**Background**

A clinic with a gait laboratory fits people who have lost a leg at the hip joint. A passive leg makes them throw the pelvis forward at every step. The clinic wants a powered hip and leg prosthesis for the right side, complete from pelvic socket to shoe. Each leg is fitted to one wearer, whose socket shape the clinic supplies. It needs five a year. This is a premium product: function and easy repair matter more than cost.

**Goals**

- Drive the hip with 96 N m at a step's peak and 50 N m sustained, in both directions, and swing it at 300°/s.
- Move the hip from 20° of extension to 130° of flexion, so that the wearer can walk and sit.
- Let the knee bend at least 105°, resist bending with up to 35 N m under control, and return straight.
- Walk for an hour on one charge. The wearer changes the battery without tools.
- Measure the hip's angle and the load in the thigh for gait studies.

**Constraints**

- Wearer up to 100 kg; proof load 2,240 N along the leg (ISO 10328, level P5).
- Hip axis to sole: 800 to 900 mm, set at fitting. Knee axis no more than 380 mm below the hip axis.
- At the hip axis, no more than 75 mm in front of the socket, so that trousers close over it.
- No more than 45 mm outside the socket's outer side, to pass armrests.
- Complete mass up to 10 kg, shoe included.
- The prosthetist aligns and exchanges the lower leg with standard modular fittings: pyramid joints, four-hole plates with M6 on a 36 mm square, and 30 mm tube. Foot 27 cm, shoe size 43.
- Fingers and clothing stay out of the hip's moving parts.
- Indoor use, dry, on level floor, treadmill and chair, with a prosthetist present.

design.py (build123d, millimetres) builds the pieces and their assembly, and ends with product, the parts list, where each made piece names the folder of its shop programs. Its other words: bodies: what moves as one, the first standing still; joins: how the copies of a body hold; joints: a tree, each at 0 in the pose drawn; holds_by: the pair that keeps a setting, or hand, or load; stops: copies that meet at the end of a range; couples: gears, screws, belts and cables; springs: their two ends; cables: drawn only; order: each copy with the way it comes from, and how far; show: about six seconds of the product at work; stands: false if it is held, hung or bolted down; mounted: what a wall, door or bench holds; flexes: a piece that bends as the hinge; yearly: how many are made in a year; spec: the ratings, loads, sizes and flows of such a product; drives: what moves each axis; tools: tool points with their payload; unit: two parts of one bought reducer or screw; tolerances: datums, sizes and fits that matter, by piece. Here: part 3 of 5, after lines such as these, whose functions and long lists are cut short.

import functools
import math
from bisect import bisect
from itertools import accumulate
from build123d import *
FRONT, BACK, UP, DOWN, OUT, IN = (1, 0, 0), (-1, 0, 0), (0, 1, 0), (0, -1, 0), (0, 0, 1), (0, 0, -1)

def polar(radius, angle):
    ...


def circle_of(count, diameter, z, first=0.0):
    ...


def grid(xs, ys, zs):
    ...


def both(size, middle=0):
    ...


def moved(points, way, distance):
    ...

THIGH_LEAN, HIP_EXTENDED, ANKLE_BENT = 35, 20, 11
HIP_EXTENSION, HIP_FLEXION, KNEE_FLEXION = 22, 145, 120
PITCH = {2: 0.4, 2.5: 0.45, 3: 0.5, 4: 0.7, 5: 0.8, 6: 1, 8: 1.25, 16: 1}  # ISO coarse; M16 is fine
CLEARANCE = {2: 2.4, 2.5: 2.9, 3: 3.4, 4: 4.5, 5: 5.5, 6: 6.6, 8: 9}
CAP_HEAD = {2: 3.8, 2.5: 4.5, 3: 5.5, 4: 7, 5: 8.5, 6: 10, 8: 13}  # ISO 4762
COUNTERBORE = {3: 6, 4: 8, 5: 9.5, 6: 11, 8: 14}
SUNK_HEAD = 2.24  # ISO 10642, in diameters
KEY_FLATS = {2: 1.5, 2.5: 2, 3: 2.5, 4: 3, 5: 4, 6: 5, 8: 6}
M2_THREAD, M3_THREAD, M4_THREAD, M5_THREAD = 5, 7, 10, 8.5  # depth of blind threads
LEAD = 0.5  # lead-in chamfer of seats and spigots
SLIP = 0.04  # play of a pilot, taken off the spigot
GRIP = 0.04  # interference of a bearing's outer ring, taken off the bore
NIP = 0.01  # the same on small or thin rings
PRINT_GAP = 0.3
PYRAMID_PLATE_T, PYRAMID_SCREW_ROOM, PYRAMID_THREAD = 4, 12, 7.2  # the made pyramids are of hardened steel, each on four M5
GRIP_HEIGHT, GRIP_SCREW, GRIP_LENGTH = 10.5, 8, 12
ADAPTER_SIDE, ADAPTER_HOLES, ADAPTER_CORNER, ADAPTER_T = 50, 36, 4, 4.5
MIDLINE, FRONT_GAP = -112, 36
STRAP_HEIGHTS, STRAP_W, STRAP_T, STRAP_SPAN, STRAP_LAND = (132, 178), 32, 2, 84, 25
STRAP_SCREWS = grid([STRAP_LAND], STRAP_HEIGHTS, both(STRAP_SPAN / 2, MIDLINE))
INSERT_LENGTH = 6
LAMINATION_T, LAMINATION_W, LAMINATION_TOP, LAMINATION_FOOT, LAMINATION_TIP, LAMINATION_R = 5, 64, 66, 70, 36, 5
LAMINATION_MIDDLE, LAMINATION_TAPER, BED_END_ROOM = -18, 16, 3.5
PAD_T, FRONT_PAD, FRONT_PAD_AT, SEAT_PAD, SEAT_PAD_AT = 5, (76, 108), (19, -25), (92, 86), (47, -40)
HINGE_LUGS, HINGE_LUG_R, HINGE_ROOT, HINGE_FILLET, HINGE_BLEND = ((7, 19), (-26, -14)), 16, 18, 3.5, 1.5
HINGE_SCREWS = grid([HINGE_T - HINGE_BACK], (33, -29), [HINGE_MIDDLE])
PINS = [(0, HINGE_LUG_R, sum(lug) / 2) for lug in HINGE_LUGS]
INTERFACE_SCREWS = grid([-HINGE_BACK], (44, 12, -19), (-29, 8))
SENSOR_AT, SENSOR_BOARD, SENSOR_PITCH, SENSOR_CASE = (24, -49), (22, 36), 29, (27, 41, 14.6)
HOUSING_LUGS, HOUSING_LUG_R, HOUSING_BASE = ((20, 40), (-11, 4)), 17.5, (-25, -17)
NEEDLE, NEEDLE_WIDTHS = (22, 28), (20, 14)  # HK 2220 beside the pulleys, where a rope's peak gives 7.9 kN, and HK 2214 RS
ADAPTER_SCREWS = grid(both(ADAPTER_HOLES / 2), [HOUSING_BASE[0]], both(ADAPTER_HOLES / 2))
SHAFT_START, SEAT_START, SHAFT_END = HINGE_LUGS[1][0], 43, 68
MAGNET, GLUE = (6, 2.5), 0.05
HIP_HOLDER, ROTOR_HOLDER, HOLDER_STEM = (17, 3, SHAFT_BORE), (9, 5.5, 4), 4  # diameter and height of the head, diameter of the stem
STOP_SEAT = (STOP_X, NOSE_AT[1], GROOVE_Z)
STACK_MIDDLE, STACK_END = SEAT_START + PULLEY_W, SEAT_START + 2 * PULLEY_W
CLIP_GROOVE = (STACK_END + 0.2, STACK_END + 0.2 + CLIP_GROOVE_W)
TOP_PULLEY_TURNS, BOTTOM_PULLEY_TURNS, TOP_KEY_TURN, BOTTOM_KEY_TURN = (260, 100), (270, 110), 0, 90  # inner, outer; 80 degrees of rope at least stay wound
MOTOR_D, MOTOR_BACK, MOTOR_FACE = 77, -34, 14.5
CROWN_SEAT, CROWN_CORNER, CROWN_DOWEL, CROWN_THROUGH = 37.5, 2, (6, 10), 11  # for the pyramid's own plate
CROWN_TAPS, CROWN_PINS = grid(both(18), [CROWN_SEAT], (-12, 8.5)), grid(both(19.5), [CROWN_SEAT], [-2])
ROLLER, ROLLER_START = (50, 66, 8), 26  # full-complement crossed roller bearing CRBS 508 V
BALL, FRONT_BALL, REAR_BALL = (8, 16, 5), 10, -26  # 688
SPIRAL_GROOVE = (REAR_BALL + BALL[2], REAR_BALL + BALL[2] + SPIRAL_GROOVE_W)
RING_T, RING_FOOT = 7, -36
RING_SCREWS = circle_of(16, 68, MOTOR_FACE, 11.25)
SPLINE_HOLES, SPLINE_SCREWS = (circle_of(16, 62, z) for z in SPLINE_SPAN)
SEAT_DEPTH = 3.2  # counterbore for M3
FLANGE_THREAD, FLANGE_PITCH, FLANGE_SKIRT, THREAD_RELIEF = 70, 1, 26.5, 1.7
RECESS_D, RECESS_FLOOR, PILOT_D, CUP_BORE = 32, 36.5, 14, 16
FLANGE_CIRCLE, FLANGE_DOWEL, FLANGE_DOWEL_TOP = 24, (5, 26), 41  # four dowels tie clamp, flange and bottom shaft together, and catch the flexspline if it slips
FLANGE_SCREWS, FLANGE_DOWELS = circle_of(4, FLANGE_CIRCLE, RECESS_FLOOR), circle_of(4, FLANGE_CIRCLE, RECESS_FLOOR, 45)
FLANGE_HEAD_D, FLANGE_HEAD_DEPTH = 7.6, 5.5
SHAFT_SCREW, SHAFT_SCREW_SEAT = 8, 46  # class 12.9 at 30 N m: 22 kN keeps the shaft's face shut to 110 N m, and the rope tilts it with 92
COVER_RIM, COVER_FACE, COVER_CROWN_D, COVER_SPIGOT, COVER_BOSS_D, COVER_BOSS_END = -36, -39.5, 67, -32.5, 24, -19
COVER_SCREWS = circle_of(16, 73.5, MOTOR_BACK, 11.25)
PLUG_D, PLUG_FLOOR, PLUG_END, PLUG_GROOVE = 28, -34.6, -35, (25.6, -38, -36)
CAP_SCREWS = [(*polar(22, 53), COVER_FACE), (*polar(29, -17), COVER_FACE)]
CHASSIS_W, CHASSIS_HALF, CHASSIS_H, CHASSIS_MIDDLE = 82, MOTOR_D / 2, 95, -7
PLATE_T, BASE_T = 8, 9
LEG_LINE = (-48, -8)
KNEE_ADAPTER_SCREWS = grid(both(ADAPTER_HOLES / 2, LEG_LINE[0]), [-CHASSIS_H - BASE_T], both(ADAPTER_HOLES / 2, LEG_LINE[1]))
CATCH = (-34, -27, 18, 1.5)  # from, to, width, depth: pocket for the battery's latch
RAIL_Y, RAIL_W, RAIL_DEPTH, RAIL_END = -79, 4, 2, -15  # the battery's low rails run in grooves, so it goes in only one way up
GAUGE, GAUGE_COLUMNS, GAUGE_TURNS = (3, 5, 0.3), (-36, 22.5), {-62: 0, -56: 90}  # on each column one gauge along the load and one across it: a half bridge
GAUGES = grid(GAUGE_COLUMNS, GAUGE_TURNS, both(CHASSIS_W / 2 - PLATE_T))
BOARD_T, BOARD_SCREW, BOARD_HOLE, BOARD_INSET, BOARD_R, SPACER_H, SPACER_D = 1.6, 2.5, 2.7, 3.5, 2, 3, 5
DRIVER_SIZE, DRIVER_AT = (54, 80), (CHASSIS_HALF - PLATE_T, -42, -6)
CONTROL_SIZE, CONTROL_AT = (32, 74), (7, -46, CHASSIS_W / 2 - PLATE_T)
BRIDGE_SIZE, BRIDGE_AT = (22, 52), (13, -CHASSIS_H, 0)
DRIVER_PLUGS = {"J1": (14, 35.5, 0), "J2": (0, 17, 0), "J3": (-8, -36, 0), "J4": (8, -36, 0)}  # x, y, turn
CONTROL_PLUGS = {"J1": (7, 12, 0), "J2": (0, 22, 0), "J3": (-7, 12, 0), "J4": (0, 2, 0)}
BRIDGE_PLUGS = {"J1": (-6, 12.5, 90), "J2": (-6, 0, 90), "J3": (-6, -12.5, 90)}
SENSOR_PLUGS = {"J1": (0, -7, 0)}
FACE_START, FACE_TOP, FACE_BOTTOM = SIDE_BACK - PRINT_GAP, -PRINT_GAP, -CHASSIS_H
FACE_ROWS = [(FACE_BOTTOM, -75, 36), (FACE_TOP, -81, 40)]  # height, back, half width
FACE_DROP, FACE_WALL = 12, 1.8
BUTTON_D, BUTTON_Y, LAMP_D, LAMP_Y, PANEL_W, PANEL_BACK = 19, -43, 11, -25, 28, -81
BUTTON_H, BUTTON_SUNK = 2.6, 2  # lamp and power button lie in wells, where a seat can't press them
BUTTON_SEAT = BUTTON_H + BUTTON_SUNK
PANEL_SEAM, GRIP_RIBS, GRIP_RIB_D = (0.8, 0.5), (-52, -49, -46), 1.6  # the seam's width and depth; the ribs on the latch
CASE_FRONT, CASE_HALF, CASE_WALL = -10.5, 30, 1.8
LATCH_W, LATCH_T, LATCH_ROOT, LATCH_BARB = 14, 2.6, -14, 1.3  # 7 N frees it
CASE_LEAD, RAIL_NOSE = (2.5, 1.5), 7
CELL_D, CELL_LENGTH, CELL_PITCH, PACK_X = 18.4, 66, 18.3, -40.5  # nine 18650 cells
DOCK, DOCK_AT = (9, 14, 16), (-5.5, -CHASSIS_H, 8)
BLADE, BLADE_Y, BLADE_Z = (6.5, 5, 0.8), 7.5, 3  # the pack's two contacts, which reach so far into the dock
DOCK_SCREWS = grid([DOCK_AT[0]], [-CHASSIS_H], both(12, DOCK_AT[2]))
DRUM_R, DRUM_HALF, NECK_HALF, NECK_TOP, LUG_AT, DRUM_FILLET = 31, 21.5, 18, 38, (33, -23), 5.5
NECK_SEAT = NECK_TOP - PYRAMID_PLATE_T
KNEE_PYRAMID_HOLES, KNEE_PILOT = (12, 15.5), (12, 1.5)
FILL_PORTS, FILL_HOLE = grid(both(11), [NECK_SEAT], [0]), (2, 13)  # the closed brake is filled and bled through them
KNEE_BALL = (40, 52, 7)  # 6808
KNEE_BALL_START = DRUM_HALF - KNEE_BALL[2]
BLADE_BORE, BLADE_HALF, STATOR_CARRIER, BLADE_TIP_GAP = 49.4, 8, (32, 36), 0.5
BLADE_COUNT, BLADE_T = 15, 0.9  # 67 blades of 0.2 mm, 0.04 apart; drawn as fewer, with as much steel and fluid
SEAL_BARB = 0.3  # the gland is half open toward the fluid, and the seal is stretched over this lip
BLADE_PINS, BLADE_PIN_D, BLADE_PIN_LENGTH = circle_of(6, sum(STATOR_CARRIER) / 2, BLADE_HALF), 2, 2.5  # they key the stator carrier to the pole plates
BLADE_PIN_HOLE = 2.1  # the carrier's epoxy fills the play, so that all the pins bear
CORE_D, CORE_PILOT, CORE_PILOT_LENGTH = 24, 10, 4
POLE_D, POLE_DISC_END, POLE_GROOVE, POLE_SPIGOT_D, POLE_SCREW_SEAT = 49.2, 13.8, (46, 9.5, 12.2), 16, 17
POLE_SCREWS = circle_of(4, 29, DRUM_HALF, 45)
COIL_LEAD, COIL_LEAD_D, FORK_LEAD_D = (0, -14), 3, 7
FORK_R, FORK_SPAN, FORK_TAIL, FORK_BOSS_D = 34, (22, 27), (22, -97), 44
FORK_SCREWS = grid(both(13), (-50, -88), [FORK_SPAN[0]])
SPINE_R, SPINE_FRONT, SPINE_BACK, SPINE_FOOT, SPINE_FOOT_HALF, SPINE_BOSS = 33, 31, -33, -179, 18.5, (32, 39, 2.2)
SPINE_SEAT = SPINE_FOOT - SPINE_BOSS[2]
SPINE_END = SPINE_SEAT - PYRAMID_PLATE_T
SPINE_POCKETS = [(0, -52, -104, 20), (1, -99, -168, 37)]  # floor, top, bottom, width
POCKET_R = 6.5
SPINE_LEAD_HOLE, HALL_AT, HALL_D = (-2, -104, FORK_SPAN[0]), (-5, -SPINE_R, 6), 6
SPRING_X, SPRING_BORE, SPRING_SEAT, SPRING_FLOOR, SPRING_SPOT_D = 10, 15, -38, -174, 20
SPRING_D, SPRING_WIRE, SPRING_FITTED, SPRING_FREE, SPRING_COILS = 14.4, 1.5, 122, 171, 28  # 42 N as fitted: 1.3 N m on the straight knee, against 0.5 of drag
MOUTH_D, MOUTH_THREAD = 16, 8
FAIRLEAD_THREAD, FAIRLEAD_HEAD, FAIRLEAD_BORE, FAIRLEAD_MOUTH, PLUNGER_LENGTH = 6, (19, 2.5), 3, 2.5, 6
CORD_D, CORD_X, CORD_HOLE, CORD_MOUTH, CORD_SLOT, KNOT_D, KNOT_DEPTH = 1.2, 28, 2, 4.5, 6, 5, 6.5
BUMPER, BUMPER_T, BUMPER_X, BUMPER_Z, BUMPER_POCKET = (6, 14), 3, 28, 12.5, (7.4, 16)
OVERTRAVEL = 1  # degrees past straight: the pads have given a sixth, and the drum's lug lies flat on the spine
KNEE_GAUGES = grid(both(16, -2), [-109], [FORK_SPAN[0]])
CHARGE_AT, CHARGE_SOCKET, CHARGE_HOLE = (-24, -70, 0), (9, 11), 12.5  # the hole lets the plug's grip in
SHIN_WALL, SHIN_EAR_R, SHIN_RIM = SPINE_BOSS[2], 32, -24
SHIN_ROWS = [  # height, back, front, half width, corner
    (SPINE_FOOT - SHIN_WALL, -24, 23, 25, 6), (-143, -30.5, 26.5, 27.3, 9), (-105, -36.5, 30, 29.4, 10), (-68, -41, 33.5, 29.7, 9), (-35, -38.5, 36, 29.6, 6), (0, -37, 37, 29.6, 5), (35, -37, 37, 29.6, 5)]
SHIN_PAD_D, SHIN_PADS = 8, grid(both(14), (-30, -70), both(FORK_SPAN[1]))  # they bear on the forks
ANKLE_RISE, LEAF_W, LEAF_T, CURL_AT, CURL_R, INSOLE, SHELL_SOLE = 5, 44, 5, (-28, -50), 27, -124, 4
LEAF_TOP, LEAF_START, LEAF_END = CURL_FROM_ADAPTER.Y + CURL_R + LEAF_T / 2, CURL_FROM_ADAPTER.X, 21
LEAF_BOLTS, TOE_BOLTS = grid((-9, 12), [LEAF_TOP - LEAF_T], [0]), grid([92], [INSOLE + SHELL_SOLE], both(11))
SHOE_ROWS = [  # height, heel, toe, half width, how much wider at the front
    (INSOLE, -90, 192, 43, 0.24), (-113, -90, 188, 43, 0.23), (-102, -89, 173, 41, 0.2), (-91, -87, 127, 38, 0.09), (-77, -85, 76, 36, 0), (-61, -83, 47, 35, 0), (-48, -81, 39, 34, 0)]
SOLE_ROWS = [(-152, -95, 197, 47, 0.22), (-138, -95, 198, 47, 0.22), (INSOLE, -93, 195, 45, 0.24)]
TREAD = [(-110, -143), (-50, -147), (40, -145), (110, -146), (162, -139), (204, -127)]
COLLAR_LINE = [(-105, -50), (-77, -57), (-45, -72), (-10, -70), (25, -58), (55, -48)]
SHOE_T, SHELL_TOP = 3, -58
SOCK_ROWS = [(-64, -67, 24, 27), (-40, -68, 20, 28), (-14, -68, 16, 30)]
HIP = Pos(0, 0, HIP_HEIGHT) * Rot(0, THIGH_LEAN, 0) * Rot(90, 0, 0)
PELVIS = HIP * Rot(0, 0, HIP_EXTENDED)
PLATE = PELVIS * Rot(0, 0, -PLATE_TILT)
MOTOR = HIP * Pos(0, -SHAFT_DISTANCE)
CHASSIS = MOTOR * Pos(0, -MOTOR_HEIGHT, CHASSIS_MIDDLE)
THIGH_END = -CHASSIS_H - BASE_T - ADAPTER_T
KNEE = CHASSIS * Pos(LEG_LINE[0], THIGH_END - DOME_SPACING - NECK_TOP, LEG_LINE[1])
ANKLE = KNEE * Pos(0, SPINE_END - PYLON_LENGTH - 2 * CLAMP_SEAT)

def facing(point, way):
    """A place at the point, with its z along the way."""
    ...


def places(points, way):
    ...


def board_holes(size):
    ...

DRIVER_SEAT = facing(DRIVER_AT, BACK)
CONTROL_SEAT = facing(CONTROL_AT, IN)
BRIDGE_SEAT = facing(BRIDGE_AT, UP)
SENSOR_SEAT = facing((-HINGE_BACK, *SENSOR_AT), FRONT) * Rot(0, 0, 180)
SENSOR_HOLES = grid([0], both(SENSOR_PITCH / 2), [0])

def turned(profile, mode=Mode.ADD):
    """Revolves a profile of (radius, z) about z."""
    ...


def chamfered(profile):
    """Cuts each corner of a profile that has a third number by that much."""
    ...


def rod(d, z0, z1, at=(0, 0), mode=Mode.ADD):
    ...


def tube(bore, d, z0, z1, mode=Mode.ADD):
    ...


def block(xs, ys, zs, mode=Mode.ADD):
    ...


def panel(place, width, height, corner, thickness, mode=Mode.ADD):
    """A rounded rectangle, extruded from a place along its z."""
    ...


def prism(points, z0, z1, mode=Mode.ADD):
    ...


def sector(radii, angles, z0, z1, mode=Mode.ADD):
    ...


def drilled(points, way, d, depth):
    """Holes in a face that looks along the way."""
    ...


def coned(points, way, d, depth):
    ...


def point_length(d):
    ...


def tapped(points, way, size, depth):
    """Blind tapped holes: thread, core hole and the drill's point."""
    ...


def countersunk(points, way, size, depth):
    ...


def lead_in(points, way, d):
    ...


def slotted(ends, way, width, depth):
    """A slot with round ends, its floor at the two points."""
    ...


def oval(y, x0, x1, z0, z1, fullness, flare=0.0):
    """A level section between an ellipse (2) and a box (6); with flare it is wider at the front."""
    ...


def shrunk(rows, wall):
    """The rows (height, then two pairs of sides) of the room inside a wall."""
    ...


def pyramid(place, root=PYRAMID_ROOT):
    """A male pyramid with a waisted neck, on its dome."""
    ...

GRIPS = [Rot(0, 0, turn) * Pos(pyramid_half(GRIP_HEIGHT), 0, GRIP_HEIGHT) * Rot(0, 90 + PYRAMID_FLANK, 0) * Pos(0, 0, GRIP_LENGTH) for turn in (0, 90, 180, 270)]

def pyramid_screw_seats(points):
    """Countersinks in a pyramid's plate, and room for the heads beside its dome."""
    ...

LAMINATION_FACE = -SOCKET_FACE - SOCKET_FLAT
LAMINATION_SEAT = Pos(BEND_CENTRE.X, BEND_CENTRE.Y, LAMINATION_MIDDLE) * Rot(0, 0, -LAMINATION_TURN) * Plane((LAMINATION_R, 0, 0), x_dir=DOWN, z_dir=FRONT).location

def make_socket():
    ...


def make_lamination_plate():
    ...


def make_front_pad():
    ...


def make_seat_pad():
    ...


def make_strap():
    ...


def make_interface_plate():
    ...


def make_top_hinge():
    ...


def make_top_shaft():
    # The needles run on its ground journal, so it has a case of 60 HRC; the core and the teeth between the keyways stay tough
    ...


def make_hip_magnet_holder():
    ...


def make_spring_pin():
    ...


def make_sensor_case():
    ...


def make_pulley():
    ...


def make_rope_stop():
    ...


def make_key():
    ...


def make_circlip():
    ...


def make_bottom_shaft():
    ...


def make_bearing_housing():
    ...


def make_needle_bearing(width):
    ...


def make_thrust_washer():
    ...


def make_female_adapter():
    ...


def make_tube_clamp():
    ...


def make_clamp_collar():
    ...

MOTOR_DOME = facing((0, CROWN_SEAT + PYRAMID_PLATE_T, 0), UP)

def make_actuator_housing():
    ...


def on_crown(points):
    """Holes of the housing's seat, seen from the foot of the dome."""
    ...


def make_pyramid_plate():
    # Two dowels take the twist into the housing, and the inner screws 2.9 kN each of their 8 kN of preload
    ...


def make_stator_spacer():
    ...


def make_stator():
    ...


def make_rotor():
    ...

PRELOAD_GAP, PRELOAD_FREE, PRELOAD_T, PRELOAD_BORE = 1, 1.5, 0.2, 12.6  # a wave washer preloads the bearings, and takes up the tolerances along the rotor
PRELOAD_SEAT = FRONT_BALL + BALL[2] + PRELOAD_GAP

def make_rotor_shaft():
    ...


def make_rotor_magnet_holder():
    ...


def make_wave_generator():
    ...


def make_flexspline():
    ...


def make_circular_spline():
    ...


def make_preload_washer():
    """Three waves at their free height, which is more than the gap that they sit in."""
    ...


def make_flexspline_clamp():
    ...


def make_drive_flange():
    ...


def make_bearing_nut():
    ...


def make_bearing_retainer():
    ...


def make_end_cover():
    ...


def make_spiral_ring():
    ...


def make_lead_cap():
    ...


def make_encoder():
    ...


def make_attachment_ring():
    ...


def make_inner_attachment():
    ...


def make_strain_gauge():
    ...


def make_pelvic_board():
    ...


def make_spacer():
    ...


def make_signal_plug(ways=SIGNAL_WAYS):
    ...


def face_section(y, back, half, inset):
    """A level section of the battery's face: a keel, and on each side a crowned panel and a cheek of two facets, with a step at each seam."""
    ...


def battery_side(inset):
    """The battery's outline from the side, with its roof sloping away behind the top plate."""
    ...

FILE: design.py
def make_battery_face():
    with BuildPart() as face:
        loft([face_section(*row, 0) for row in FACE_ROWS], ruled=True)
        with BuildSketch(Plane(facing((PANEL_BACK, BUTTON_Y / 2, 0), FRONT))):
            SlotCenterToCenter(-BUTTON_Y, PANEL_W, rotation=90)
        extrude(amount=8)
        with BuildSketch(Plane(facing((PANEL_BACK, BUTTON_Y / 2, 0), FRONT))):
            SlotCenterToCenter(-BUTTON_Y, BUTTON_D + 3 + 2 * PANEL_SEAM[0], rotation=90)
            SlotCenterToCenter(-BUTTON_Y, BUTTON_D + 3, rotation=90, mode=Mode.SUBTRACT)
        extrude(amount=PANEL_SEAM[1], mode=Mode.SUBTRACT)
        prism(battery_side(0), -CHASSIS_W, CHASSIS_W, Mode.INTERSECT)
        with BuildPart(mode=Mode.PRIVATE) as room:
            loft([face_section(*row, FACE_WALL) for row in FACE_ROWS], ruled=True)
            prism(battery_side(FACE_WALL), -CHASSIS_W, CHASSIS_W, Mode.INTERSECT)
            block((FACE_START - FACE_WALL, 0), (FACE_BOTTOM - 1, 1), both(CHASSIS_W), Mode.SUBTRACT)
        add(room.part, mode=Mode.SUBTRACT)
        block((FACE_START - FACE_WALL, FACE_START), (FACE_BOTTOM + FACE_WALL, -9), both(CASE_HALF - CASE_WALL), Mode.SUBTRACT)
        for y, d in ((BUTTON_Y, BUTTON_D), (LAMP_Y, LAMP_D)):
            with Locations(facing((PANEL_BACK, y, 0), FRONT)):
                rod(d + 2 * FACE_WALL, 2 * PANEL_SEAM[1], BUTTON_SEAT + FACE_WALL)
            drilled([(PANEL_BACK, y, 0)], BACK, d + PRINT_GAP, BUTTON_SEAT)
            drilled([(PANEL_BACK, y, 0)], BACK, 4, 8)
        block((PANEL_BACK, PANEL_BACK + 1), (-17, 0), both(LATCH_W / 2), Mode.SUBTRACT)
    return face.part


def rail(y, half):
    """A rail on each side of the case, with a nose that finds the bay."""
    with BuildPart(mode=Mode.PRIVATE) as rails:
        for x, high, wide in ((FACE_START, RAIL_W, half), (RAIL_END - RAIL_NOSE, RAIL_W, half), (RAIL_END, 1, CASE_HALF)):
            with BuildSketch(Plane(facing((x, y, 0), FRONT))):
                Rectangle(2 * wide, high)
        loft(ruled=True)
    return rails.part


def make_battery_case():
    (_, y, z), bay, (long, deep) = DOCK_AT, CHASSIS_W / 2 - PLATE_T - PRINT_GAP, CASE_LEAD
    with BuildPart() as case:
        prism(battery_side(0), -CASE_HALF, CASE_HALF)
        for edge, inward in ((FACE_TOP, -deep), (FACE_BOTTOM, deep)):
            prism([(CASE_FRONT - long, edge), (CASE_FRONT, edge), (CASE_FRONT, edge + inward)], -CASE_HALF, CASE_HALF, Mode.SUBTRACT)
        add(rail(RAIL_Y, bay + RAIL_DEPTH))
        add(rail(-12, bay))
        prism(battery_side(CASE_WALL), *both(CASE_HALF - CASE_WALL), Mode.SUBTRACT)
        block((-100, FACE_START), (-100, 1), both(CHASSIS_W), Mode.SUBTRACT)
        prism([(FACE_START, FACE_TOP - LATCH_T - 4.2), (-CHASSIS_HALF, FACE_TOP - LATCH_T), (CASE_FRONT - CASE_WALL, FACE_TOP - LATCH_T), (CASE_FRONT - CASE_WALL, FACE_TOP - 1),
               (-CHASSIS_HALF, FACE_TOP - 1), (FACE_START, FACE_TOP - 5.2)], *both(LATCH_W / 2))
        for edge in both(LATCH_W / 2 + 0.4):
            block((FACE_START, LATCH_ROOT), (-8, 0), both(0.4, edge), Mode.SUBTRACT)
        block((FACE_START, FACE_START + 1), (-8, 0), both(LATCH_W / 2), Mode.SUBTRACT)
        for x in GRIP_RIBS:
            rod(GRIP_RIB_D, *both(LATCH_W / 2 - 1), (x, FACE_TOP - FACE_DROP * (x + CHASSIS_HALF) / (PANEL_BACK - 3 + CHASSIS_HALF)))
        prism([(CATCH[0], FACE_TOP - 1), (CATCH[1] - 1, FACE_TOP - 1), (CATCH[1] - 1, FACE_TOP), (CATCH[0] + 1.5, LATCH_BARB), (CATCH[0], LATCH_BARB)], *both(LATCH_W / 2 - 1))
        block((CASE_FRONT - CASE_WALL, CASE_FRONT), (y + 3.7, y + 11.3), both(6.3, z), Mode.SUBTRACT)
    return case.part


PACK_FLOOR = FACE_BOTTOM + CASE_WALL
PACK_TOP = PACK_FLOOR + CELL_LENGTH + 5


def make_cell_pack():
    _, y, z = DOCK_AT
    with BuildPart() as pack:
        for cell in grid([PACK_X + k * CELL_PITCH for k in (-1, 0, 1)], [PACK_FLOOR], [k * CELL_PITCH for k in (-1, 0, 1)]):
            with Locations(facing(cell, UP)):
                rod(CELL_D, 0, CELL_LENGTH)
        block(both(CELL_PITCH + 4, PACK_X), (PACK_FLOOR + CELL_LENGTH, PACK_TOP), both(CELL_PITCH + 4))
        block((PACK_X + CELL_PITCH, CASE_FRONT), (y + 4, y + 11), both(6, z))
        for blade in both(BLADE_Z, z):
            block((CASE_FRONT, CASE_FRONT + BLADE[0]), both(BLADE[1] / 2, y + BLADE_Y), both(BLADE[2] / 2, blade))
    return pack.part


def make_battery_dock():
    length, height, width = DOCK
    with BuildPart() as dock:
        block((-5, length - 5), both(width / 2), (0, height))
        block((-3.5, 3.5), both(width / 2 + 7.5), (0, SPACER_H))
        for blade in both(BLADE_Z):  # sprung jaws grip the blades; they are not drawn
            block((-5, BLADE[0] - 4.5), both(BLADE[2] / 2, blade), both(BLADE[1] / 2 + 0.6, BLADE_Y), Mode.SUBTRACT)
            prism([(-5, blade - 1.6), (-3.5, blade), (-5, blade + 1.6)], *both(BLADE[1] / 2 + 0.6, BLADE_Y), Mode.SUBTRACT)
        drilled([(0, z - DOCK_AT[2], SPACER_H) for _, _, z in DOCK_SCREWS], OUT, CLEARANCE[2.5], SPACER_H)
    return dock.part


def button(d):
    with BuildPart() as body:
        turned(chamfered([(0, 0), (d / 2, 0), (d / 2, 2.5, LEAD), (d / 2 - 2, 2.5), (d / 2 - 2, 1.8), (0, BUTTON_H)]))
    return body.part


def make_power_button():
    return button(BUTTON_D)


def make_charge_lamp():
    return button(LAMP_D)


# ================================================================ Knee
KNEE_DOME, SHIN_DOME = facing((0, NECK_TOP, 0), UP), facing((0, SPINE_END, 0), DOWN)
DRUM_BORE = KNEE_BALL[1] - GRIP
CORD_ANCHOR, KNOT_AT = (CORD_X, LUG_AT[1], 0), (LUG_AT[0], -11, 0)


def knee_pyramid_holes(y):
    return grid(both(KNEE_PYRAMID_HOLES[0]), [y], both(KNEE_PYRAMID_HOLES[1]))


def knee_pyramid_seat(y, way):
    tapped(knee_pyramid_holes(y), way, 5, PYRAMID_THREAD)
    drilled([(0, y, 0)], way, KNEE_PILOT[0], KNEE_PILOT[1] + 0.5)


def make_knee_pyramid():
    with BuildPart() as plate:
        pyramid(Pos())
        panel(Pos(0, 0, -PYRAMID_PLATE_T), 2 * NECK_HALF, 2 * DRUM_HALF, 3, PYRAMID_PLATE_T)
        rod(KNEE_PILOT[0] - SLIP, -PYRAMID_PLATE_T - KNEE_PILOT[1], 0)
        pyramid_screw_seats(on_crown(knee_pyramid_holes(0)))
    return plate.part


def make_knee_drum():
    with BuildPart() as drum:
        with BuildSketch() as side:
            Circle(DRUM_R)
            Rectangle(2 * NECK_HALF, NECK_SEAT, align=(Align.CENTER, Align.MIN))
            Polygon((0, 0), (0, LUG_AT[1]), LUG_AT, polar(DRUM_R, 4), align=None)
            fillet([v for v in side.vertices() if abs(math.hypot(v.X, v.Y) - DRUM_R) < 0.01 and abs(v.Y) > 5], DRUM_FILLET)
        extrude(amount=DRUM_HALF, both=True)
        rod(DRUM_BORE, -DRUM_HALF, DRUM_HALF, mode=Mode.SUBTRACT)
        for side in (1, -1):
            lead_in([(0, 0, side * DRUM_HALF)], (0, 0, side), DRUM_BORE)
        knee_pyramid_seat(NECK_SEAT, UP)
        tapped(FILL_PORTS, UP, 5, PYRAMID_THREAD)
        drilled(FILL_PORTS, UP, *FILL_HOLE)
        drilled([KNOT_AT], FRONT, KNOT_D, KNOT_DEPTH)
        drilled([CORD_ANCHOR], DOWN, CORD_HOLE, KNOT_AT[1] - LUG_AT[1])
        coned([CORD_ANCHOR], DOWN, CORD_MOUTH, CORD_MOUTH / 2)
    return drum.part


BLADE_PITCH = (2 * BLADE_HALF - BLADE_T) / (BLADE_COUNT - 1)
BLADE_STARTS = [k * BLADE_PITCH - BLADE_HALF for k in range(BLADE_COUNT)]  # stator and rotor in turn


def make_rotor_carrier():
    # The seals run in its ends. The splines in which the blades float are left off, here and on the stator carrier
    with BuildPart() as carrier:
        turned(chamfered([(BLADE_BORE / 2, -KNEE_BALL_START, LEAD), ((DRUM_BORE - SLIP) / 2, -KNEE_BALL_START), ((DRUM_BORE - SLIP) / 2, KNEE_BALL_START), (BLADE_BORE / 2, KNEE_BALL_START, LEAD)]))
        drilled(FILL_PORTS, UP, *FILL_HOLE)
    return carrier.part


def make_stator_carrier():
    with BuildPart() as carrier:
        tube(*STATOR_CARRIER, -BLADE_HALF, BLADE_HALF)
        for x, y, _ in BLADE_PINS:
            rod(BLADE_PIN_D - SLIP, *both(BLADE_HALF + BLADE_PIN_LENGTH), (x, y))
    return carrier.part


def make_rotor_blades():
    with BuildPart() as blades:
        tube(STATOR_CARRIER[1] + 2 * BLADE_TIP_GAP, BLADE_BORE, 0, BLADE_T)
    return blades.part


def make_stator_blades():
    with BuildPart() as blades:
        tube(STATOR_CARRIER[1], BLADE_BORE - 2 * BLADE_TIP_GAP, 0, BLADE_T)
    return blades.part


def make_knee_seal():
    """A U of PTFE, open toward the fluid; the light spring inside it is not drawn"""
    inner, outer, (low, high) = POLE_GROOVE[0] / 2, BLADE_BORE / 2, both(1.2)
    with BuildPart() as seal:
        turned([(inner, low), (inner + 0.4, low), (inner + 0.4, 0.5), (outer - 0.5, 0.5), (outer - 0.4, low), (outer, low), (outer, low + 0.4), (outer - 0.1, high), (inner, high)])
    return seal.part


def make_knee_coil():
    with BuildPart() as coil:
        tube(CORE_D + 0.1, STATOR_CARRIER[0] - 0.2, *both(BLADE_HALF - 0.1))
    return coil.part


CORE_END = BLADE_HALF + CORE_PILOT_LENGTH
KNEE_CORE = chamfered([
    (2.5, -CORE_END), ((CORE_PILOT - SLIP) / 2, -CORE_END, LEAD), ((CORE_PILOT - SLIP) / 2, -BLADE_HALF), (CORE_D / 2, -BLADE_HALF, 0.3), (CORE_D / 2, BLADE_HALF, 0.3),
    ((CORE_PILOT - SLIP) / 2, BLADE_HALF), ((CORE_PILOT - SLIP) / 2, CORE_END, LEAD), (2.5, CORE_END)])


def make_knee_core():
    with BuildPart() as core:
        turned(KNEE_CORE)
    return core.part


POLE_END = FORK_SPAN[1] - 1

POLE_PLATE = chamfered([
    (CORE_PILOT / 2, BLADE_HALF, LEAD), (POLE_GROOVE[0] / 2 + SEAL_BARB, BLADE_HALF, LEAD), (POLE_GROOVE[0] / 2 + SEAL_BARB, POLE_GROOVE[1]),
    (POLE_GROOVE[0] / 2, POLE_GROOVE[1]), (POLE_GROOVE[0] / 2, POLE_GROOVE[2]), (POLE_D / 2, POLE_GROOVE[2]), (POLE_D / 2, POLE_DISC_END),
    (KNEE_BALL[0] / 2 + 1.5, POLE_DISC_END), (KNEE_BALL[0] / 2 + 1.5, KNEE_BALL_START), ((KNEE_BALL[0] + NIP) / 2, KNEE_BALL_START),
    ((KNEE_BALL[0] + NIP) / 2, DRUM_HALF, LEAD), ((POLE_SPIGOT_D - SLIP) / 2, DRUM_HALF), ((POLE_SPIGOT_D - SLIP) / 2, POLE_END, LEAD), (COUNTERBORE[5] / 2, POLE_END),
    (COUNTERBORE[5] / 2, POLE_SCREW_SEAT), (CLEARANCE[5] / 2, POLE_SCREW_SEAT), (CLEARANCE[5] / 2, CORE_END + 0.5), (CORE_PILOT / 2, CORE_END + 0.5)])


def make_pole_plate():
    with BuildPart() as pole:
        turned(POLE_PLATE)
        tapped(POLE_SCREWS, OUT, 5, M5_THREAD)
        drilled([(*COIL_LEAD, DRUM_HALF)], OUT, COIL_LEAD_D, DRUM_HALF)
        drilled(BLADE_PINS, IN, BLADE_PIN_HOLE, BLADE_PIN_LENGTH + 0.5)
    return pole.part


FORK_HOLES = [(x, y, FORK_SPAN[1]) for x, y, _ in POLE_SCREWS + FORK_SCREWS]
FORK_GROOVE_W, FORK_GROOVE_DEPTH = 4, 3
FORK_GROOVE = [(COIL_LEAD[0], y, FORK_SPAN[1] - FORK_GROOVE_DEPTH) for y in (COIL_LEAD[1], FORK_TAIL[1] - 3)]


def make_knee_fork():
    half, end = FORK_TAIL
    with BuildPart() as fork:
        with BuildSketch(Plane.XY.offset(FORK_SPAN[0])) as side:
            with BuildLine():
                eye = ThreePointArc(polar(FORK_R, -7), (0, FORK_R), polar(FORK_R, 187))
                Polyline(eye @ 1, (-half, end), (half, end), eye @ 0)
            make_face()
            fillet(side.vertices().group_by(Axis.Y)[0], 6)
        extrude(amount=FORK_SPAN[1] - FORK_SPAN[0])
        rod(FORK_BOSS_D, DRUM_HALF, FORK_SPAN[0])
        rod(POLE_SPIGOT_D, DRUM_HALF, FORK_SPAN[1], mode=Mode.SUBTRACT)
        lead_in([(0, 0, DRUM_HALF)], IN, POLE_SPIGOT_D)
        countersunk(FORK_HOLES, OUT, 5, 6)
        drilled([(*COIL_LEAD, FORK_SPAN[1])], OUT, FORK_LEAD_D, 6)
        slotted(FORK_GROOVE, OUT, FORK_GROOVE_W, FORK_GROOVE_DEPTH)
    return fork.part


# The back of the drum's neck at full flexion; along it is x, and the spine lies on the side of +y
FLEXION_STOP = Rot(0, 0, KNEE_FLEXION + 90) * Pos(0, NECK_HALF)
BUMPER_FLOOR = LUG_AT[1] - BUMPER_T
BUMPER_SEATS = grid([BUMPER_X], [BUMPER_FLOOR], both(BUMPER_Z))
SPRING_TOP, SPRING_MOUTH = SPRING_SEAT - FAIRLEAD_THREAD, (SPRING_X, SPRING_SEAT, 0)
CORD_WAY = [(x, SPRING_SEAT + 2, 0) for x in (SPRING_X, SPINE_FRONT + 5)]
HALL_MOUTH, HALL_DEPTH, LEAD_HOLE_D, LEAD_HOLE_DEPTH = (HALL_AT[0], HALL_AT[1] + 5, HALL_AT[2]), 30, 6, 8


def on_stop(along, below):
    return tuple((FLEXION_STOP * Pos(along, below)).position)[:2]


def on_land(x):
    """A point of the face on which the drum's lug ends its travel."""
    return tuple((Rot(0, 0, -OVERTRAVEL) * Pos(x, LUG_AT[1])).position)[:2]


def make_knee_spine():
    half = FORK_SPAN[0]
    with BuildPart() as spine:
        with BuildSketch(Plane.XY.offset(-half)):
            Polygon((SPINE_FOOT_HALF, SPINE_FOOT), (SPINE_FRONT - 5, -100), (SPINE_FRONT, -45), (LUG_AT[0], -30), on_land(LUG_AT[0] + 0.4), on_land(0),
                    on_stop(20, BUMPER_T), on_stop(47, BUMPER_T), (SPINE_BACK, -80), (-SPINE_FOOT_HALF, SPINE_FOOT), align=None)
            Circle(SPINE_R, mode=Mode.SUBTRACT)
        extrude(amount=2 * half, dir=OUT)
        panel(facing((0, SPINE_FOOT, 0), DOWN), *SPINE_BOSS[:2], 3, SPINE_BOSS[2])
        knee_pyramid_seat(SPINE_SEAT, DOWN)
        for seat in BUMPER_SEATS:
            panel(facing(seat, UP), *BUMPER_POCKET, 2.2, BUMPER_T, Mode.SUBTRACT)
        for floor, top, bottom, width in SPINE_POCKETS:
            panel(facing((floor, (top + bottom) / 2, 0), BACK), width, top - bottom, POCKET_R, 50, Mode.SUBTRACT)
        drilled([SPRING_MOUTH], DOWN, SPRING_SPOT_D, 20)
        slotted(CORD_WAY, UP, CORD_SLOT, 20)
        drilled([SPRING_MOUTH], UP, MOUTH_D, MOUTH_THREAD)
        drilled([SPRING_MOUTH], UP, SPRING_BORE, SPRING_SEAT - SPRING_FLOOR)
        coned([(SPRING_X, SPRING_FLOOR, 0)], UP, SPRING_BORE, point_length(SPRING_BORE))
        drilled([HALL_MOUTH], UP, HALL_D, HALL_DEPTH)
        drilled([SPINE_LEAD_HOLE], OUT, LEAD_HOLE_D, LEAD_HOLE_DEPTH)
        tapped(FORK_SCREWS, OUT, 5, M5_THREAD)
        tapped(moved(FORK_SCREWS, IN, 2 * half), IN, 5, M5_THREAD)
    return spine.part


MOUTH_RELIEF_D = MOUTH_D - 1.6 * PITCH[MOUTH_D]
FAIRLEAD = chamfered([
    (FAIRLEAD_BORE / 2, -FAIRLEAD_THREAD), (MOUTH_D / 2, -FAIRLEAD_THREAD, 0.7), (MOUTH_D / 2, -THREAD_RELIEF), (MOUTH_RELIEF_D / 2, -THREAD_RELIEF), (MOUTH_RELIEF_D / 2, 0), (FAIRLEAD_HEAD[0] / 2, 0),
    (FAIRLEAD_HEAD[0] / 2, FAIRLEAD_HEAD[1], LEAD), (FAIRLEAD_BORE / 2, FAIRLEAD_HEAD[1], FAIRLEAD_MOUTH)])
FAIRLEAD_HOLES, FAIRLEAD_HOLE = circle_of(2, 13, FAIRLEAD_HEAD[1], 90), (2, 1.5)  # for a pin spanner


def make_fairlead():
    with BuildPart() as fairlead:
        turned(FAIRLEAD)
        drilled(FAIRLEAD_HOLES, OUT, *FAIRLEAD_HOLE)
    return fairlead.part


SPRING_GUIDE = SPRING_D / 2 - SPRING_WIRE - 0.2
PLUNGER = chamfered([
    (CORD_HOLE / 2, -PLUNGER_LENGTH), (SPRING_BORE / 2 - 0.1, -PLUNGER_LENGTH, LEAD), (SPRING_BORE / 2 - 0.1, 0), (SPRING_GUIDE, 0), (SPRING_GUIDE, 5, LEAD), (CORD_HOLE / 2, 5)])


def make_plunger():
    with BuildPart() as plunger:
        turned(PLUNGER)
    return plunger.part


def make_extension_spring():
    with BuildPart() as spring:
        tube(SPRING_D - 2 * SPRING_WIRE, SPRING_D, 0, SPRING_FITTED)
    return spring.part


def make_bumper():
    with BuildPart() as bumper:
        panel(Pos(), *BUMPER, 1.5, BUMPER_T)
    return bumper.part


def make_magnet_strip():
    with BuildPart() as strip:
        sector((DRUM_R, DRUM_R + 1), (135, 268), *both(3, HALL_AT[2]))
    return strip.part


HALL_LENGTH = 12


def make_knee_sensor():
    with BuildPart() as sensor:
        rod(HALL_D - 0.1, -HALL_LENGTH, 0)
    return sensor.part


KNEE_CONTROLLER, KNEE_BATTERY = (18, 26, 9), (34, 58, 17)


def make_knee_controller():
    width, length, height = KNEE_CONTROLLER
    with BuildPart() as controller:
        panel(Pos(), width, length, 3, BOARD_T)
        panel(Pos(), width - 4, length - 4, 1, height)
    return controller.part


def make_knee_battery():
    with BuildPart() as battery:
        panel(Pos(), *KNEE_BATTERY[:2], 5, KNEE_BATTERY[2])
    return battery.part


def make_charge_socket():
    height, depth = CHARGE_SOCKET
    with BuildPart() as socket:
        panel(Pos(), SPINE_POCKETS[0][3] - 0.1, height, 1, depth)
        drilled([(0, 0, depth)], OUT, 5.7, depth - 2)
        rod(2, 0, depth - 2)
    return socket.part


def shin_section(y, back, front, half, corner, inset):
    with BuildSketch(Plane(facing(((back + front) / 2, y, 0), UP))) as section:
        RectangleRounded(front - back - 2 * inset, 2 * (half - inset), corner - inset)
    return section.sketch


def make_knee_shell():
    with BuildPart() as shell:
        loft([shin_section(*row, 0) for row in SHIN_ROWS])
        with BuildPart(mode=Mode.PRIVATE) as room:
            loft([shin_section(*row, SHIN_WALL) for row in SHIN_ROWS])
            block(both(60), (SPINE_FOOT, 60), both(40), Mode.INTERSECT)
        add(room.part, mode=Mode.SUBTRACT)
        with BuildSketch():
            with BuildLine():
                ear = ThreePointArc(polar(SHIN_EAR_R, -7), (0, SHIN_EAR_R), polar(SHIN_EAR_R, 187))
                Polyline(ear @ 1, (-30, SHIN_RIM), (-60, SHIN_RIM - 20), (-60, 60), (60, 60), (60, SHIN_RIM), (31, SHIN_RIM), ear @ 0)
            make_face()
        extrude(amount=40, both=True, mode=Mode.SUBTRACT)
        prism([on_stop(0, BUMPER_T + 0.5), on_stop(70, BUMPER_T + 0.5), (-70, 0), (0, 0)], *both(FORK_SPAN[0] + PRINT_GAP), Mode.SUBTRACT)
        for x, y, z in SHIN_PADS:
            rod(SHIN_PAD_D, z, z + math.copysign(SHIN_WALL / 2, z), (x, y))
        panel(facing((0, SPINE_FOOT, 0), DOWN), *(side + PRINT_GAP for side in SPINE_BOSS[:2]), 3, SHIN_WALL, Mode.SUBTRACT)  # the lower pyramid's plate holds this rim against the spine
        drilled([CHARGE_AT], FRONT, CHARGE_HOLE, 30)
    return shell.part


# ================================================================ Foot and shoe
LEAF_BED, LEAF_MIDDLE, LEAF_LENGTH = INSOLE + SHELL_SOLE, 46, 236


def make_foot_adapter():
    neck = facing((0, ANKLE_RISE, 0), UP)
    with BuildPart() as adapter:
        prism([(LEAF_START, LEAF_TOP), (LEAF_END, LEAF_TOP), (LEAF_END, -12), (15, -6), (LEAF_START, -6)], *both(LEAF_W / 2 - 3))
        with Locations(neck):
            rod(44, -9 - ANKLE_RISE, 0)
        fillet(adapter.edges().filter_by(GeomType.CIRCLE).sort_by(Axis.Y)[-1], 2)
        pyramid(neck)
        drilled(moved(LEAF_BOLTS, UP, LEAF_T), DOWN, 6, 9)
    return adapter.part


def make_foot_spring():
    bent, top = Rot(0, 0, -ANKLE_BENT), LEAF_BED + 1.5 * LEAF_T
    with BuildPart() as spring:
        with BuildSketch():
            with BuildLine():
                curl = CenterArc(CURL_AT, CURL_R, 90 - ANKLE_BENT, 160 + ANKLE_BENT)
                Line((bent * Pos(LEAF_END, LEAF_TOP - LEAF_T / 2)).position, curl @ 0)
                Spline(curl @ 1, (75, top), tangents=(curl % 1, (1, 0)))
                Line((75, top), (125, top))
            trace(line_width=LEAF_T)
        extrude(amount=LEAF_W / 2, both=True)
        with Locations([bent * place for place in places(LEAF_BOLTS, UP)]):
            rod(CLEARANCE[6], 0, LEAF_T, mode=Mode.SUBTRACT)
        drilled(moved(TOE_BOLTS, UP, LEAF_T), DOWN, 5, LEAF_T)
    return spring.part


def make_sole_leaf():
    with BuildPart() as leaf:
        panel(facing((LEAF_MIDDLE, LEAF_BED, 0), UP), LEAF_LENGTH, LEAF_W + 4, 20, LEAF_T)
        block((120, 170), (INSOLE, 0), both(1), Mode.SUBTRACT)
        countersunk(TOE_BOLTS, DOWN, 5, LEAF_T)
    return leaf.part


def last(rows, inset=0.0):
    """The sections of a shoe's last, or of what lies that far inside it."""
    return [oval(*row) for row in shrunk([(y, heel, toe, -half, half, 2.6, flare) for y, heel, toe, half, flare in rows], inset)]


def make_foot_shell():
    with BuildPart() as shell:
        loft(last(SHOE_ROWS, SHOE_T + 0.2))
        block((-150, 200), (SHELL_TOP, 0), (-60, 60), Mode.SUBTRACT)
        panel(facing((LEAF_MIDDLE, LEAF_BED, 0), UP), LEAF_LENGTH + 1, LEAF_W + 5, 20, LEAF_T + 0.5, Mode.SUBTRACT)
        prism([(-62, LEAF_BED), (127, LEAF_BED), (127, -109), (76, -108), (20, -86), (20, -70), (-62, -70)], *both(LEAF_W / 2 + 1), Mode.SUBTRACT)
        extrude(oval(-72, *SOCK_ROWS[0][1:3], *both(SOCK_ROWS[0][3]), 3.6), 20, dir=UP, mode=Mode.SUBTRACT)
    return shell.part


def make_sock():
    rows = [(y, back, front, -half, half, 3.6) for y, back, front, half in SOCK_ROWS]
    with BuildPart() as sock:
        loft([oval(*row) for row in rows])
        loft([oval(*row) for row in shrunk(rows, 1.2)], mode=Mode.SUBTRACT)
        prism([(-70, -16), (-52, -17), (-26, -31), (40, -46), (40, 0), (-70, 0)], -50, 50, Mode.SUBTRACT)
    return sock.part


LACES = [(52, -64), (66, -72), (81, -78), (97, -83)]
HEEL_COUNTER, COUNTER_T = [(-100, -110), (-60, -108), (-32, -96), (-52, -80), (-100, -70)], 0.8


def make_shoe_upper():
    with BuildPart() as upper:
        loft(last(SHOE_ROWS, -COUNTER_T))
        prism(HEEL_COUNTER, -60, 60, Mode.INTERSECT)
        loft(last(SHOE_ROWS))
        for x, y in LACES:
            with Locations((x - 4, y - 3.5, 0)):
                Cylinder(4, 36)
        loft(last(SHOE_ROWS, SHOE_T), mode=Mode.SUBTRACT)
        with BuildSketch():
            with BuildLine():
                rim = Spline(*COLLAR_LINE)
                Polyline(rim @ 1, (COLLAR_LINE[-1][0], 0), (COLLAR_LINE[0][0], 0), rim @ 0)
            make_face()
        extrude(amount=60, both=True, mode=Mode.SUBTRACT)
        panel(facing((-82, -58, 0), BACK), 16, 34, 5, 4)
    return upper.part


def make_shoe_sole():
    with BuildPart() as sole:
        loft(last(SOLE_ROWS))
        with BuildSketch():
            with BuildLine():
                tread = Spline(*TREAD)
                Polyline(tread @ 1, (TREAD[-1][0], -170), (TREAD[0][0], -170), tread @ 0)
            make_face()
        extrude(amount=70, both=True, mode=Mode.SUBTRACT)
    return sole.part


# ================================================================ Standard parts
def hexagon(flats, top, depth):
    with BuildSketch(Plane.XY.offset(top)) as sketch:
        RegularPolygon(flats / 2, 6, major_radius=False)
    extrude(sketch.sketch, -depth, mode=Mode.SUBTRACT)


def shank(size, length):
    tip = min(0.12 * size, 0.6)
    return [(0, -length), (size / 2 - tip, -length), (size / 2, tip - length)]


@functools.cache
def make_cap_screw(size, length):
    with BuildPart() as screw:
        turned(shank(size, length) + chamfered([(size / 2, 0), (CAP_HEAD[size] / 2, 0), (CAP_HEAD[size] / 2, size, size / 10), (0, size)]))
        hexagon(KEY_FLATS[size], size, 0.55 * size)
    return screw.part


@functools.cache
def make_sunk_screw(size, length):
    with BuildPart() as screw:
        turned([*shank(size, length), (size / 2, size * (1 - SUNK_HEAD) / 2), (SUNK_HEAD * size / 2, 0), (0, 0)])
        hexagon(0.65 * size, 0, 0.44 * size)
    return screw.part


@functools.cache
def make_button_screw(size, length):
    with BuildPart() as screw:
        turned([*shank(size, length), (size / 2, 0), (0.95 * size, 0), (0.95 * size, 0.08 * size), (0.86 * size, 0.22 * size), (0.65 * size, 0.43 * size), (0.39 * size, 0.55 * size), (0, 0.55 * size)])
        hexagon(0.63 * size, 0.55 * size, 0.35 * size)
    return screw.part


@functools.cache
def make_set_screw(size, length):
    with BuildPart() as screw:
        turned([*shank(size, length), (size / 2, 0), (0, 0)])
        hexagon(size / 2, 0, 0.4 * length)
    return screw.part


@functools.cache
def make_dowel(d, length):
    with BuildPart() as dowel:
        turned(chamfered([(0, -length), (d / 2, -length, 0.4), (d / 2, 0, 0.4), (0, 0)]))
    return dowel.part


def make_tapping_screw():
    with BuildPart() as screw:
        turned([(0, -13), (0.3, -13), (1.45, -10.7), (1.45, 0), (2.75, 0), (2.75, 1.4), (1.8, 2.4), (0, 2.4)])
        with PolarLocations(0, 2, angular_range=180):
            block(both(1.5), both(0.35), (1.1, 2.4), Mode.SUBTRACT)
    return screw.part


def make_ring(bore, outside, width, edge=0.2):
    with BuildPart() as ring:
        turned(chamfered([(bore / 2, 0, edge), (outside / 2, 0, edge), (outside / 2, width, edge), (bore / 2, width, edge)]))
    return ring.part


def bearing_rings(bore, outside, width, split):
    """The inner and the outer ring of a rolling bearing; the balls count with the outer one."""
    return make_ring(bore, split, width), make_ring(split + 0.3, outside, width)


def deep_groove_rings(bore, outside, width, split, ball=2):
    """The same with its row of balls, which stands in the inner ring's groove and carries a load along the axis."""
    rings = []
    for ring, radius, mode in zip(bearing_rings(bore, outside, width, split), (ball / 2 + 0.05, ball / 2), (Mode.SUBTRACT, Mode.ADD)):
        with BuildPart() as race:
            add(ring)
            with Locations((0, 0, width / 2)):
                Torus((bore + outside) / 4, radius, mode=mode)
        rings.append(race.part)
    return rings


def make_o_ring(bore, cord):
    with BuildPart() as ring:
        Torus((bore + cord) / 2, cord / 2)
    return ring.part


def make_magnet(d, height):
    with BuildPart() as magnet:
        rod(d, 0, height)
    return magnet.part


# ================================================================ Places
def at(frame, points, way, lift=0.0):
    return [frame * place for place in places(moved(points, way, lift), way)]


FLIP = Rot(180, 0, 0)
ON_BOARD = Pos(0, 0, SPACER_H)
ON_PARTS = Pos(0, 0, SPACER_H + BOARD_T)
SEATS = {"driver": CHASSIS * DRIVER_SEAT, "controller": CHASSIS * CONTROL_SEAT, "bridge": CHASSIS * BRIDGE_SEAT, "pelvic": PLATE * SENSOR_SEAT}
PLUGS = {"driver": DRIVER_PLUGS, "controller": CONTROL_PLUGS, "bridge": BRIDGE_PLUGS, "pelvic": SENSOR_PLUGS}
BOARD_FEET = [SEATS[board] * Pos(hole) for board, size in (("driver", DRIVER_SIZE), ("controller", CONTROL_SIZE), ("bridge", BRIDGE_SIZE)) for hole in board_holes(size)]
SENSOR_FEET = [SEATS["pelvic"] * Pos(hole) for hole in SENSOR_HOLES]


def plug_place(board, name):
    x, y, turn = PLUGS[board][name]
    return SEATS[board] * ON_PARTS * Pos(x, y) * Rot(0, 0, turn)


SIGNAL_PLUGS = [("driver", "J3"), ("driver", "J4"), *(("controller", name) for name in CONTROL_PLUGS), ("bridge", "J3"), ("pelvic", "J1")]
GAUGE_PLUGS = ("J2", "J1")  # on the bridge board: the back bridge, the front bridge

# Pulleys: top inner, top outer, bottom inner, bottom outer. The inner ones are turned over, so their rope winds the other way.
PULLEYS = [frame * Rot(0, 0, turn) * Pos(0, 0, STACK_MIDDLE) * Rot(flip, 0, 0)
           for frame, turns in ((PLATE, TOP_PULLEY_TURNS), (MOTOR, BOTTOM_PULLEY_TURNS)) for flip, turn in zip((180, 0), turns)]
KEYS = [frame * Rot(0, 0, turn) * Pos(0, 0, z) for frame, turn in ((PLATE, TOP_KEY_TURN), (MOTOR, BOTTOM_KEY_TURN)) for z in (SEAT_START, STACK_MIDDLE)]
NEEDLES = [HIP * Pos(0, 0, (sum(lug) - width) / 2) for lug, width in zip(HOUSING_LUGS, NEEDLE_WIDTHS)]

# Pyramid joints from the hip down: actuator, chassis, top and bottom of the knee, foot
PYRAMIDS = [MOTOR * MOTOR_DOME, CHASSIS * facing((LEG_LINE[0], THIGH_END, LEG_LINE[1]), DOWN), KNEE * KNEE_DOME, KNEE * SHIN_DOME, ANKLE * facing((0, 0, 0), UP)]
KNEE_SIDES = [KNEE, KNEE * Rot(0, 180, 0)]
SPRING_FOOT = KNEE * facing((SPRING_X, SPRING_TOP - SPRING_FITTED, 0), UP)
BUMPERS = [*at(KNEE, BUMPER_SEATS, UP), *at(KNEE * FLEXION_STOP, grid([NECK_SEAT - 1], [BUMPER_T], both(BUMPER_Z)), DOWN)]
KNEE_PYRAMID_SCREWS = at(KNEE, knee_pyramid_holes(NECK_TOP), UP) + at(KNEE, knee_pyramid_holes(SPINE_END), DOWN)
GAUGE_PLACES = [CHASSIS * facing(point, IN if point[2] > 0 else OUT) * Rot(0, 0, GAUGE_TURNS[point[1]]) for point in GAUGES] + at(KNEE, KNEE_GAUGES, OUT)
CONTROLLER_AT = (SPINE_POCKETS[0][0], SPINE_POCKETS[0][2] + 26, 0)
CONTROLLER_FOOT = CONTROLLER_AT[1] - KNEE_CONTROLLER[1] / 2 + 2
KNEE_BATTERY_AT = (SPINE_POCKETS[1][0], SPINE_POCKETS[1][2] + KNEE_BATTERY[1] / 2 + 1, 0)

if __name__ == "__main__":
    ball_inner, ball_outer = deep_groove_rings(*BALL, 10.8)
    roller_inner, roller_outer = bearing_rings(*ROLLER, 57.7)
    knee_inner, knee_outer = bearing_rings(*KNEE_BALL, 44.4)
    strap, pin, washer, pulley, rope_stop, key, circlip = make_strap(), make_spring_pin(), make_thrust_washer(), make_pulley(), make_rope_stop(), make_key(), make_circlip()
    rotor_blades, stator_blades = make_rotor_blades(), make_stator_blades()
    set_screw, encoder, gauge, spacer, signal_plug = make_set_screw(GRIP_SCREW, GRIP_LENGTH), make_encoder(), make_strain_gauge(), make_spacer(), make_signal_plug()
    pole, fork, bumper, tube_clamp, collar, tapping_screw = make_pole_plate(), make_knee_fork(), make_bumper(), make_tube_clamp(), make_clamp_collar(), make_tapping_screw()
    brass_insert, knee_seal, knee_pyramid, magnet = make_ring(4, 5, -INSERT_LENGTH), make_knee_seal(), make_knee_pyramid(), make_magnet(*MAGNET)
    balls = [MOTOR * Pos(0, 0, z) for z in (FRONT_BALL, REAR_BALL)]
    assembly = Compound(children=[
        PELVIS * make_socket(),  # Socket-1
        PLATE * make_lamination_plate(),  # Lamination plate-1
        PLATE * facing((LAMINATION_FACE - LAMINATION_T, *FRONT_PAD_AT), BACK) * make_front_pad(),  # Front pad-1
        PLATE * LAMINATION_SEAT * Pos(SEAT_PAD_AT[0], LAMINATION_MIDDLE - SEAT_PAD_AT[1], -PAD_T) * make_seat_pad(),  # Seat pad-1
        *[place * brass_insert for place in at(PELVIS, STRAP_SCREWS, FRONT)],  # Strap insert
        *[place * strap for place in at(PELVIS, grid([STRAP_LAND], STRAP_HEIGHTS, [MIDLINE]), FRONT)],  # Strap
        *[place * make_button_screw(4, 8) for place in at(PELVIS, STRAP_SCREWS, FRONT, STRAP_T)],  # Strap screw
        PLATE * make_interface_plate(),  # Interface plate-1
        *[place * make_sunk_screw(5, 20) for place in at(PLATE, INTERFACE_SCREWS, FRONT)],  # Interface screw
        PLATE * make_top_hinge(),  # Top hinge-1
        *[place * make_sunk_screw(8, 16) for place in at(PLATE, HINGE_SCREWS, FRONT)],  # Hinge screw
        SEATS["pelvic"] * ON_BOARD * make_pelvic_board(),  # Pelvic board-1
        SEATS["pelvic"] * make_sensor_case(),  # Sensor case-1
        *[place * Pos(0, 0, SENSOR_CASE[2]) * make_cap_screw(2.5, 20) for place in SENSOR_FEET],  # Sensor screw
        PLATE * make_top_shaft(),  # Top shaft-1
        *[place * pin for place in at(PLATE, PINS, UP, -HINGE_LUG_R)],  # Spring pin
        PLATE * Pos(0, 0, SHAFT_END - HIP_HOLDER[1]) * make_hip_magnet_holder(),  # Hip magnet holder-1
        PLATE * Pos(0, 0, SHAFT_END - MAGNET[1]) * magnet,  # Hip magnet-1
        *[PLATE * Pos(0, 0, z) * washer for z in (HOUSING_LUGS[1][1] + 0.05, HINGE_LUGS[1][1] + 0.05)],  # Thrust washer
        *[place * pulley for place in PULLEYS],  # Pulley
        *[place * facing(STOP_SEAT, UP) * rope_stop for place in PULLEYS],  # Rope stop
        *[place * key for place in KEYS],  # Key
        *[frame * Pos(0, 0, CLIP_GROOVE[0]) * circlip for frame in (PLATE, MOTOR)],  # Circlip
        HIP * make_bearing_housing(),  # Bearing housing-1
        NEEDLES[0] * make_needle_bearing(NEEDLE_WIDTHS[0]),  # Wide needle bearing-1
        NEEDLES[1] * make_needle_bearing(NEEDLE_WIDTHS[1]),  # Needle bearing-1
        PYRAMIDS[0] * make_female_adapter(),  # Female adapter-1
        *[place * make_sunk_screw(6, 12) for place in at(HIP, ADAPTER_SCREWS, DOWN, ADAPTER_T) + at(CHASSIS, KNEE_ADAPTER_SCREWS, DOWN, ADAPTER_T)],  # Adapter screw
        *[joint * grip * set_screw for joint in PYRAMIDS for grip in GRIPS],  # Set screw
        PYRAMIDS[0] * make_pyramid_plate(),  # Pyramid plate-1
        *[place * make_sunk_screw(5, 10) for place in at(MOTOR, CROWN_TAPS, UP, PYRAMID_PLATE_T) + KNEE_PYRAMID_SCREWS],  # Pyramid screw
        *[place * make_dowel(*CROWN_DOWEL) for place in at(MOTOR, CROWN_PINS, UP, PYRAMID_PLATE_T)],  # Pyramid dowel
        MOTOR * make_actuator_housing(),  # Actuator housing-1
        MOTOR * make_stator_spacer(),  # Stator spacer-1
        MOTOR * make_stator(),  # Stator-1
        MOTOR * make_rotor(),  # Rotor-1
        MOTOR * make_rotor_shaft(),  # Rotor shaft-1
        MOTOR * Pos(0, 0, REAR_BALL) * FLIP * make_rotor_magnet_holder(),  # Rotor magnet holder-1
        MOTOR * Pos(0, 0, REAR_BALL - ROTOR_HOLDER[1]) * magnet,  # Rotor magnet-1
        *[place * ball_inner for place in balls],  # Rotor bearing inner ring
        *[place * ball_outer for place in balls],  # Rotor bearing outer ring
        MOTOR * make_wave_generator(),  # Wave generator-1
        MOTOR * make_flexspline(),  # Flexspline-1
        MOTOR * make_circular_spline(),  # Circular spline-1
        *[place * make_cap_screw(3, 10) for place in at(MOTOR, SPLINE_HOLES, IN, -SEAT_DEPTH)],  # Spline screw
        MOTOR * make_flexspline_clamp(),  # Flexspline clamp-1
        MOTOR * make_drive_flange(),  # Drive flange-1
        *[place * make_cap_screw(4, 20) for place in at(MOTOR, FLANGE_SCREWS, OUT, -FLANGE_HEAD_DEPTH)],  # Flange screw
        *[place * make_dowel(*FLANGE_DOWEL) for place in at(MOTOR, FLANGE_DOWELS, OUT, FLANGE_DOWEL_TOP - RECESS_FLOOR)],  # Flange dowel

        MOTOR * Pos(0, 0, PRELOAD_SEAT - (PRELOAD_GAP + PRELOAD_FREE) / 2) * make_preload_washer(),  # Preload washer-1
        MOTOR * Pos(0, 0, ROLLER_START) * roller_inner,  # Output bearing inner ring-1
        MOTOR * Pos(0, 0, ROLLER_START) * roller_outer,  # Output bearing outer ring-1
        MOTOR * make_bearing_retainer(),  # Bearing retainer-1
        MOTOR * make_bearing_nut(),  # Bearing nut-1
        MOTOR * make_bottom_shaft(),  # Bottom shaft-1
        MOTOR * Pos(0, 0, SHAFT_SCREW_SEAT) * make_cap_screw(SHAFT_SCREW, 25),  # Shaft screw-1
        MOTOR * make_end_cover(),  # End cover-1
        MOTOR * Pos(0, 0, SPIRAL_GROOVE[0]) * make_spiral_ring(),  # Spiral ring-1
        *[place * make_cap_screw(2, 6) for place in at(MOTOR, COVER_SCREWS, IN, MOTOR_BACK - COVER_RIM)],  # End cover screw
        MOTOR * Pos(0, 0, PLUG_FLOOR) * encoder,  # Motor encoder-1
        MOTOR * make_lead_cap(),  # Lead cap-1
        *[place * make_cap_screw(2, 10) for place in at(MOTOR, CAP_SCREWS, IN, 4)],  # Lead cap screw
        MOTOR * make_attachment_ring(),  # Attachment ring-1
        *[place * make_cap_screw(3, 10) for place in at(MOTOR, RING_SCREWS, OUT, RING_T - SEAT_DEPTH)],  # Ring screw
        MOTOR * make_inner_attachment(),  # Inner attachment-1
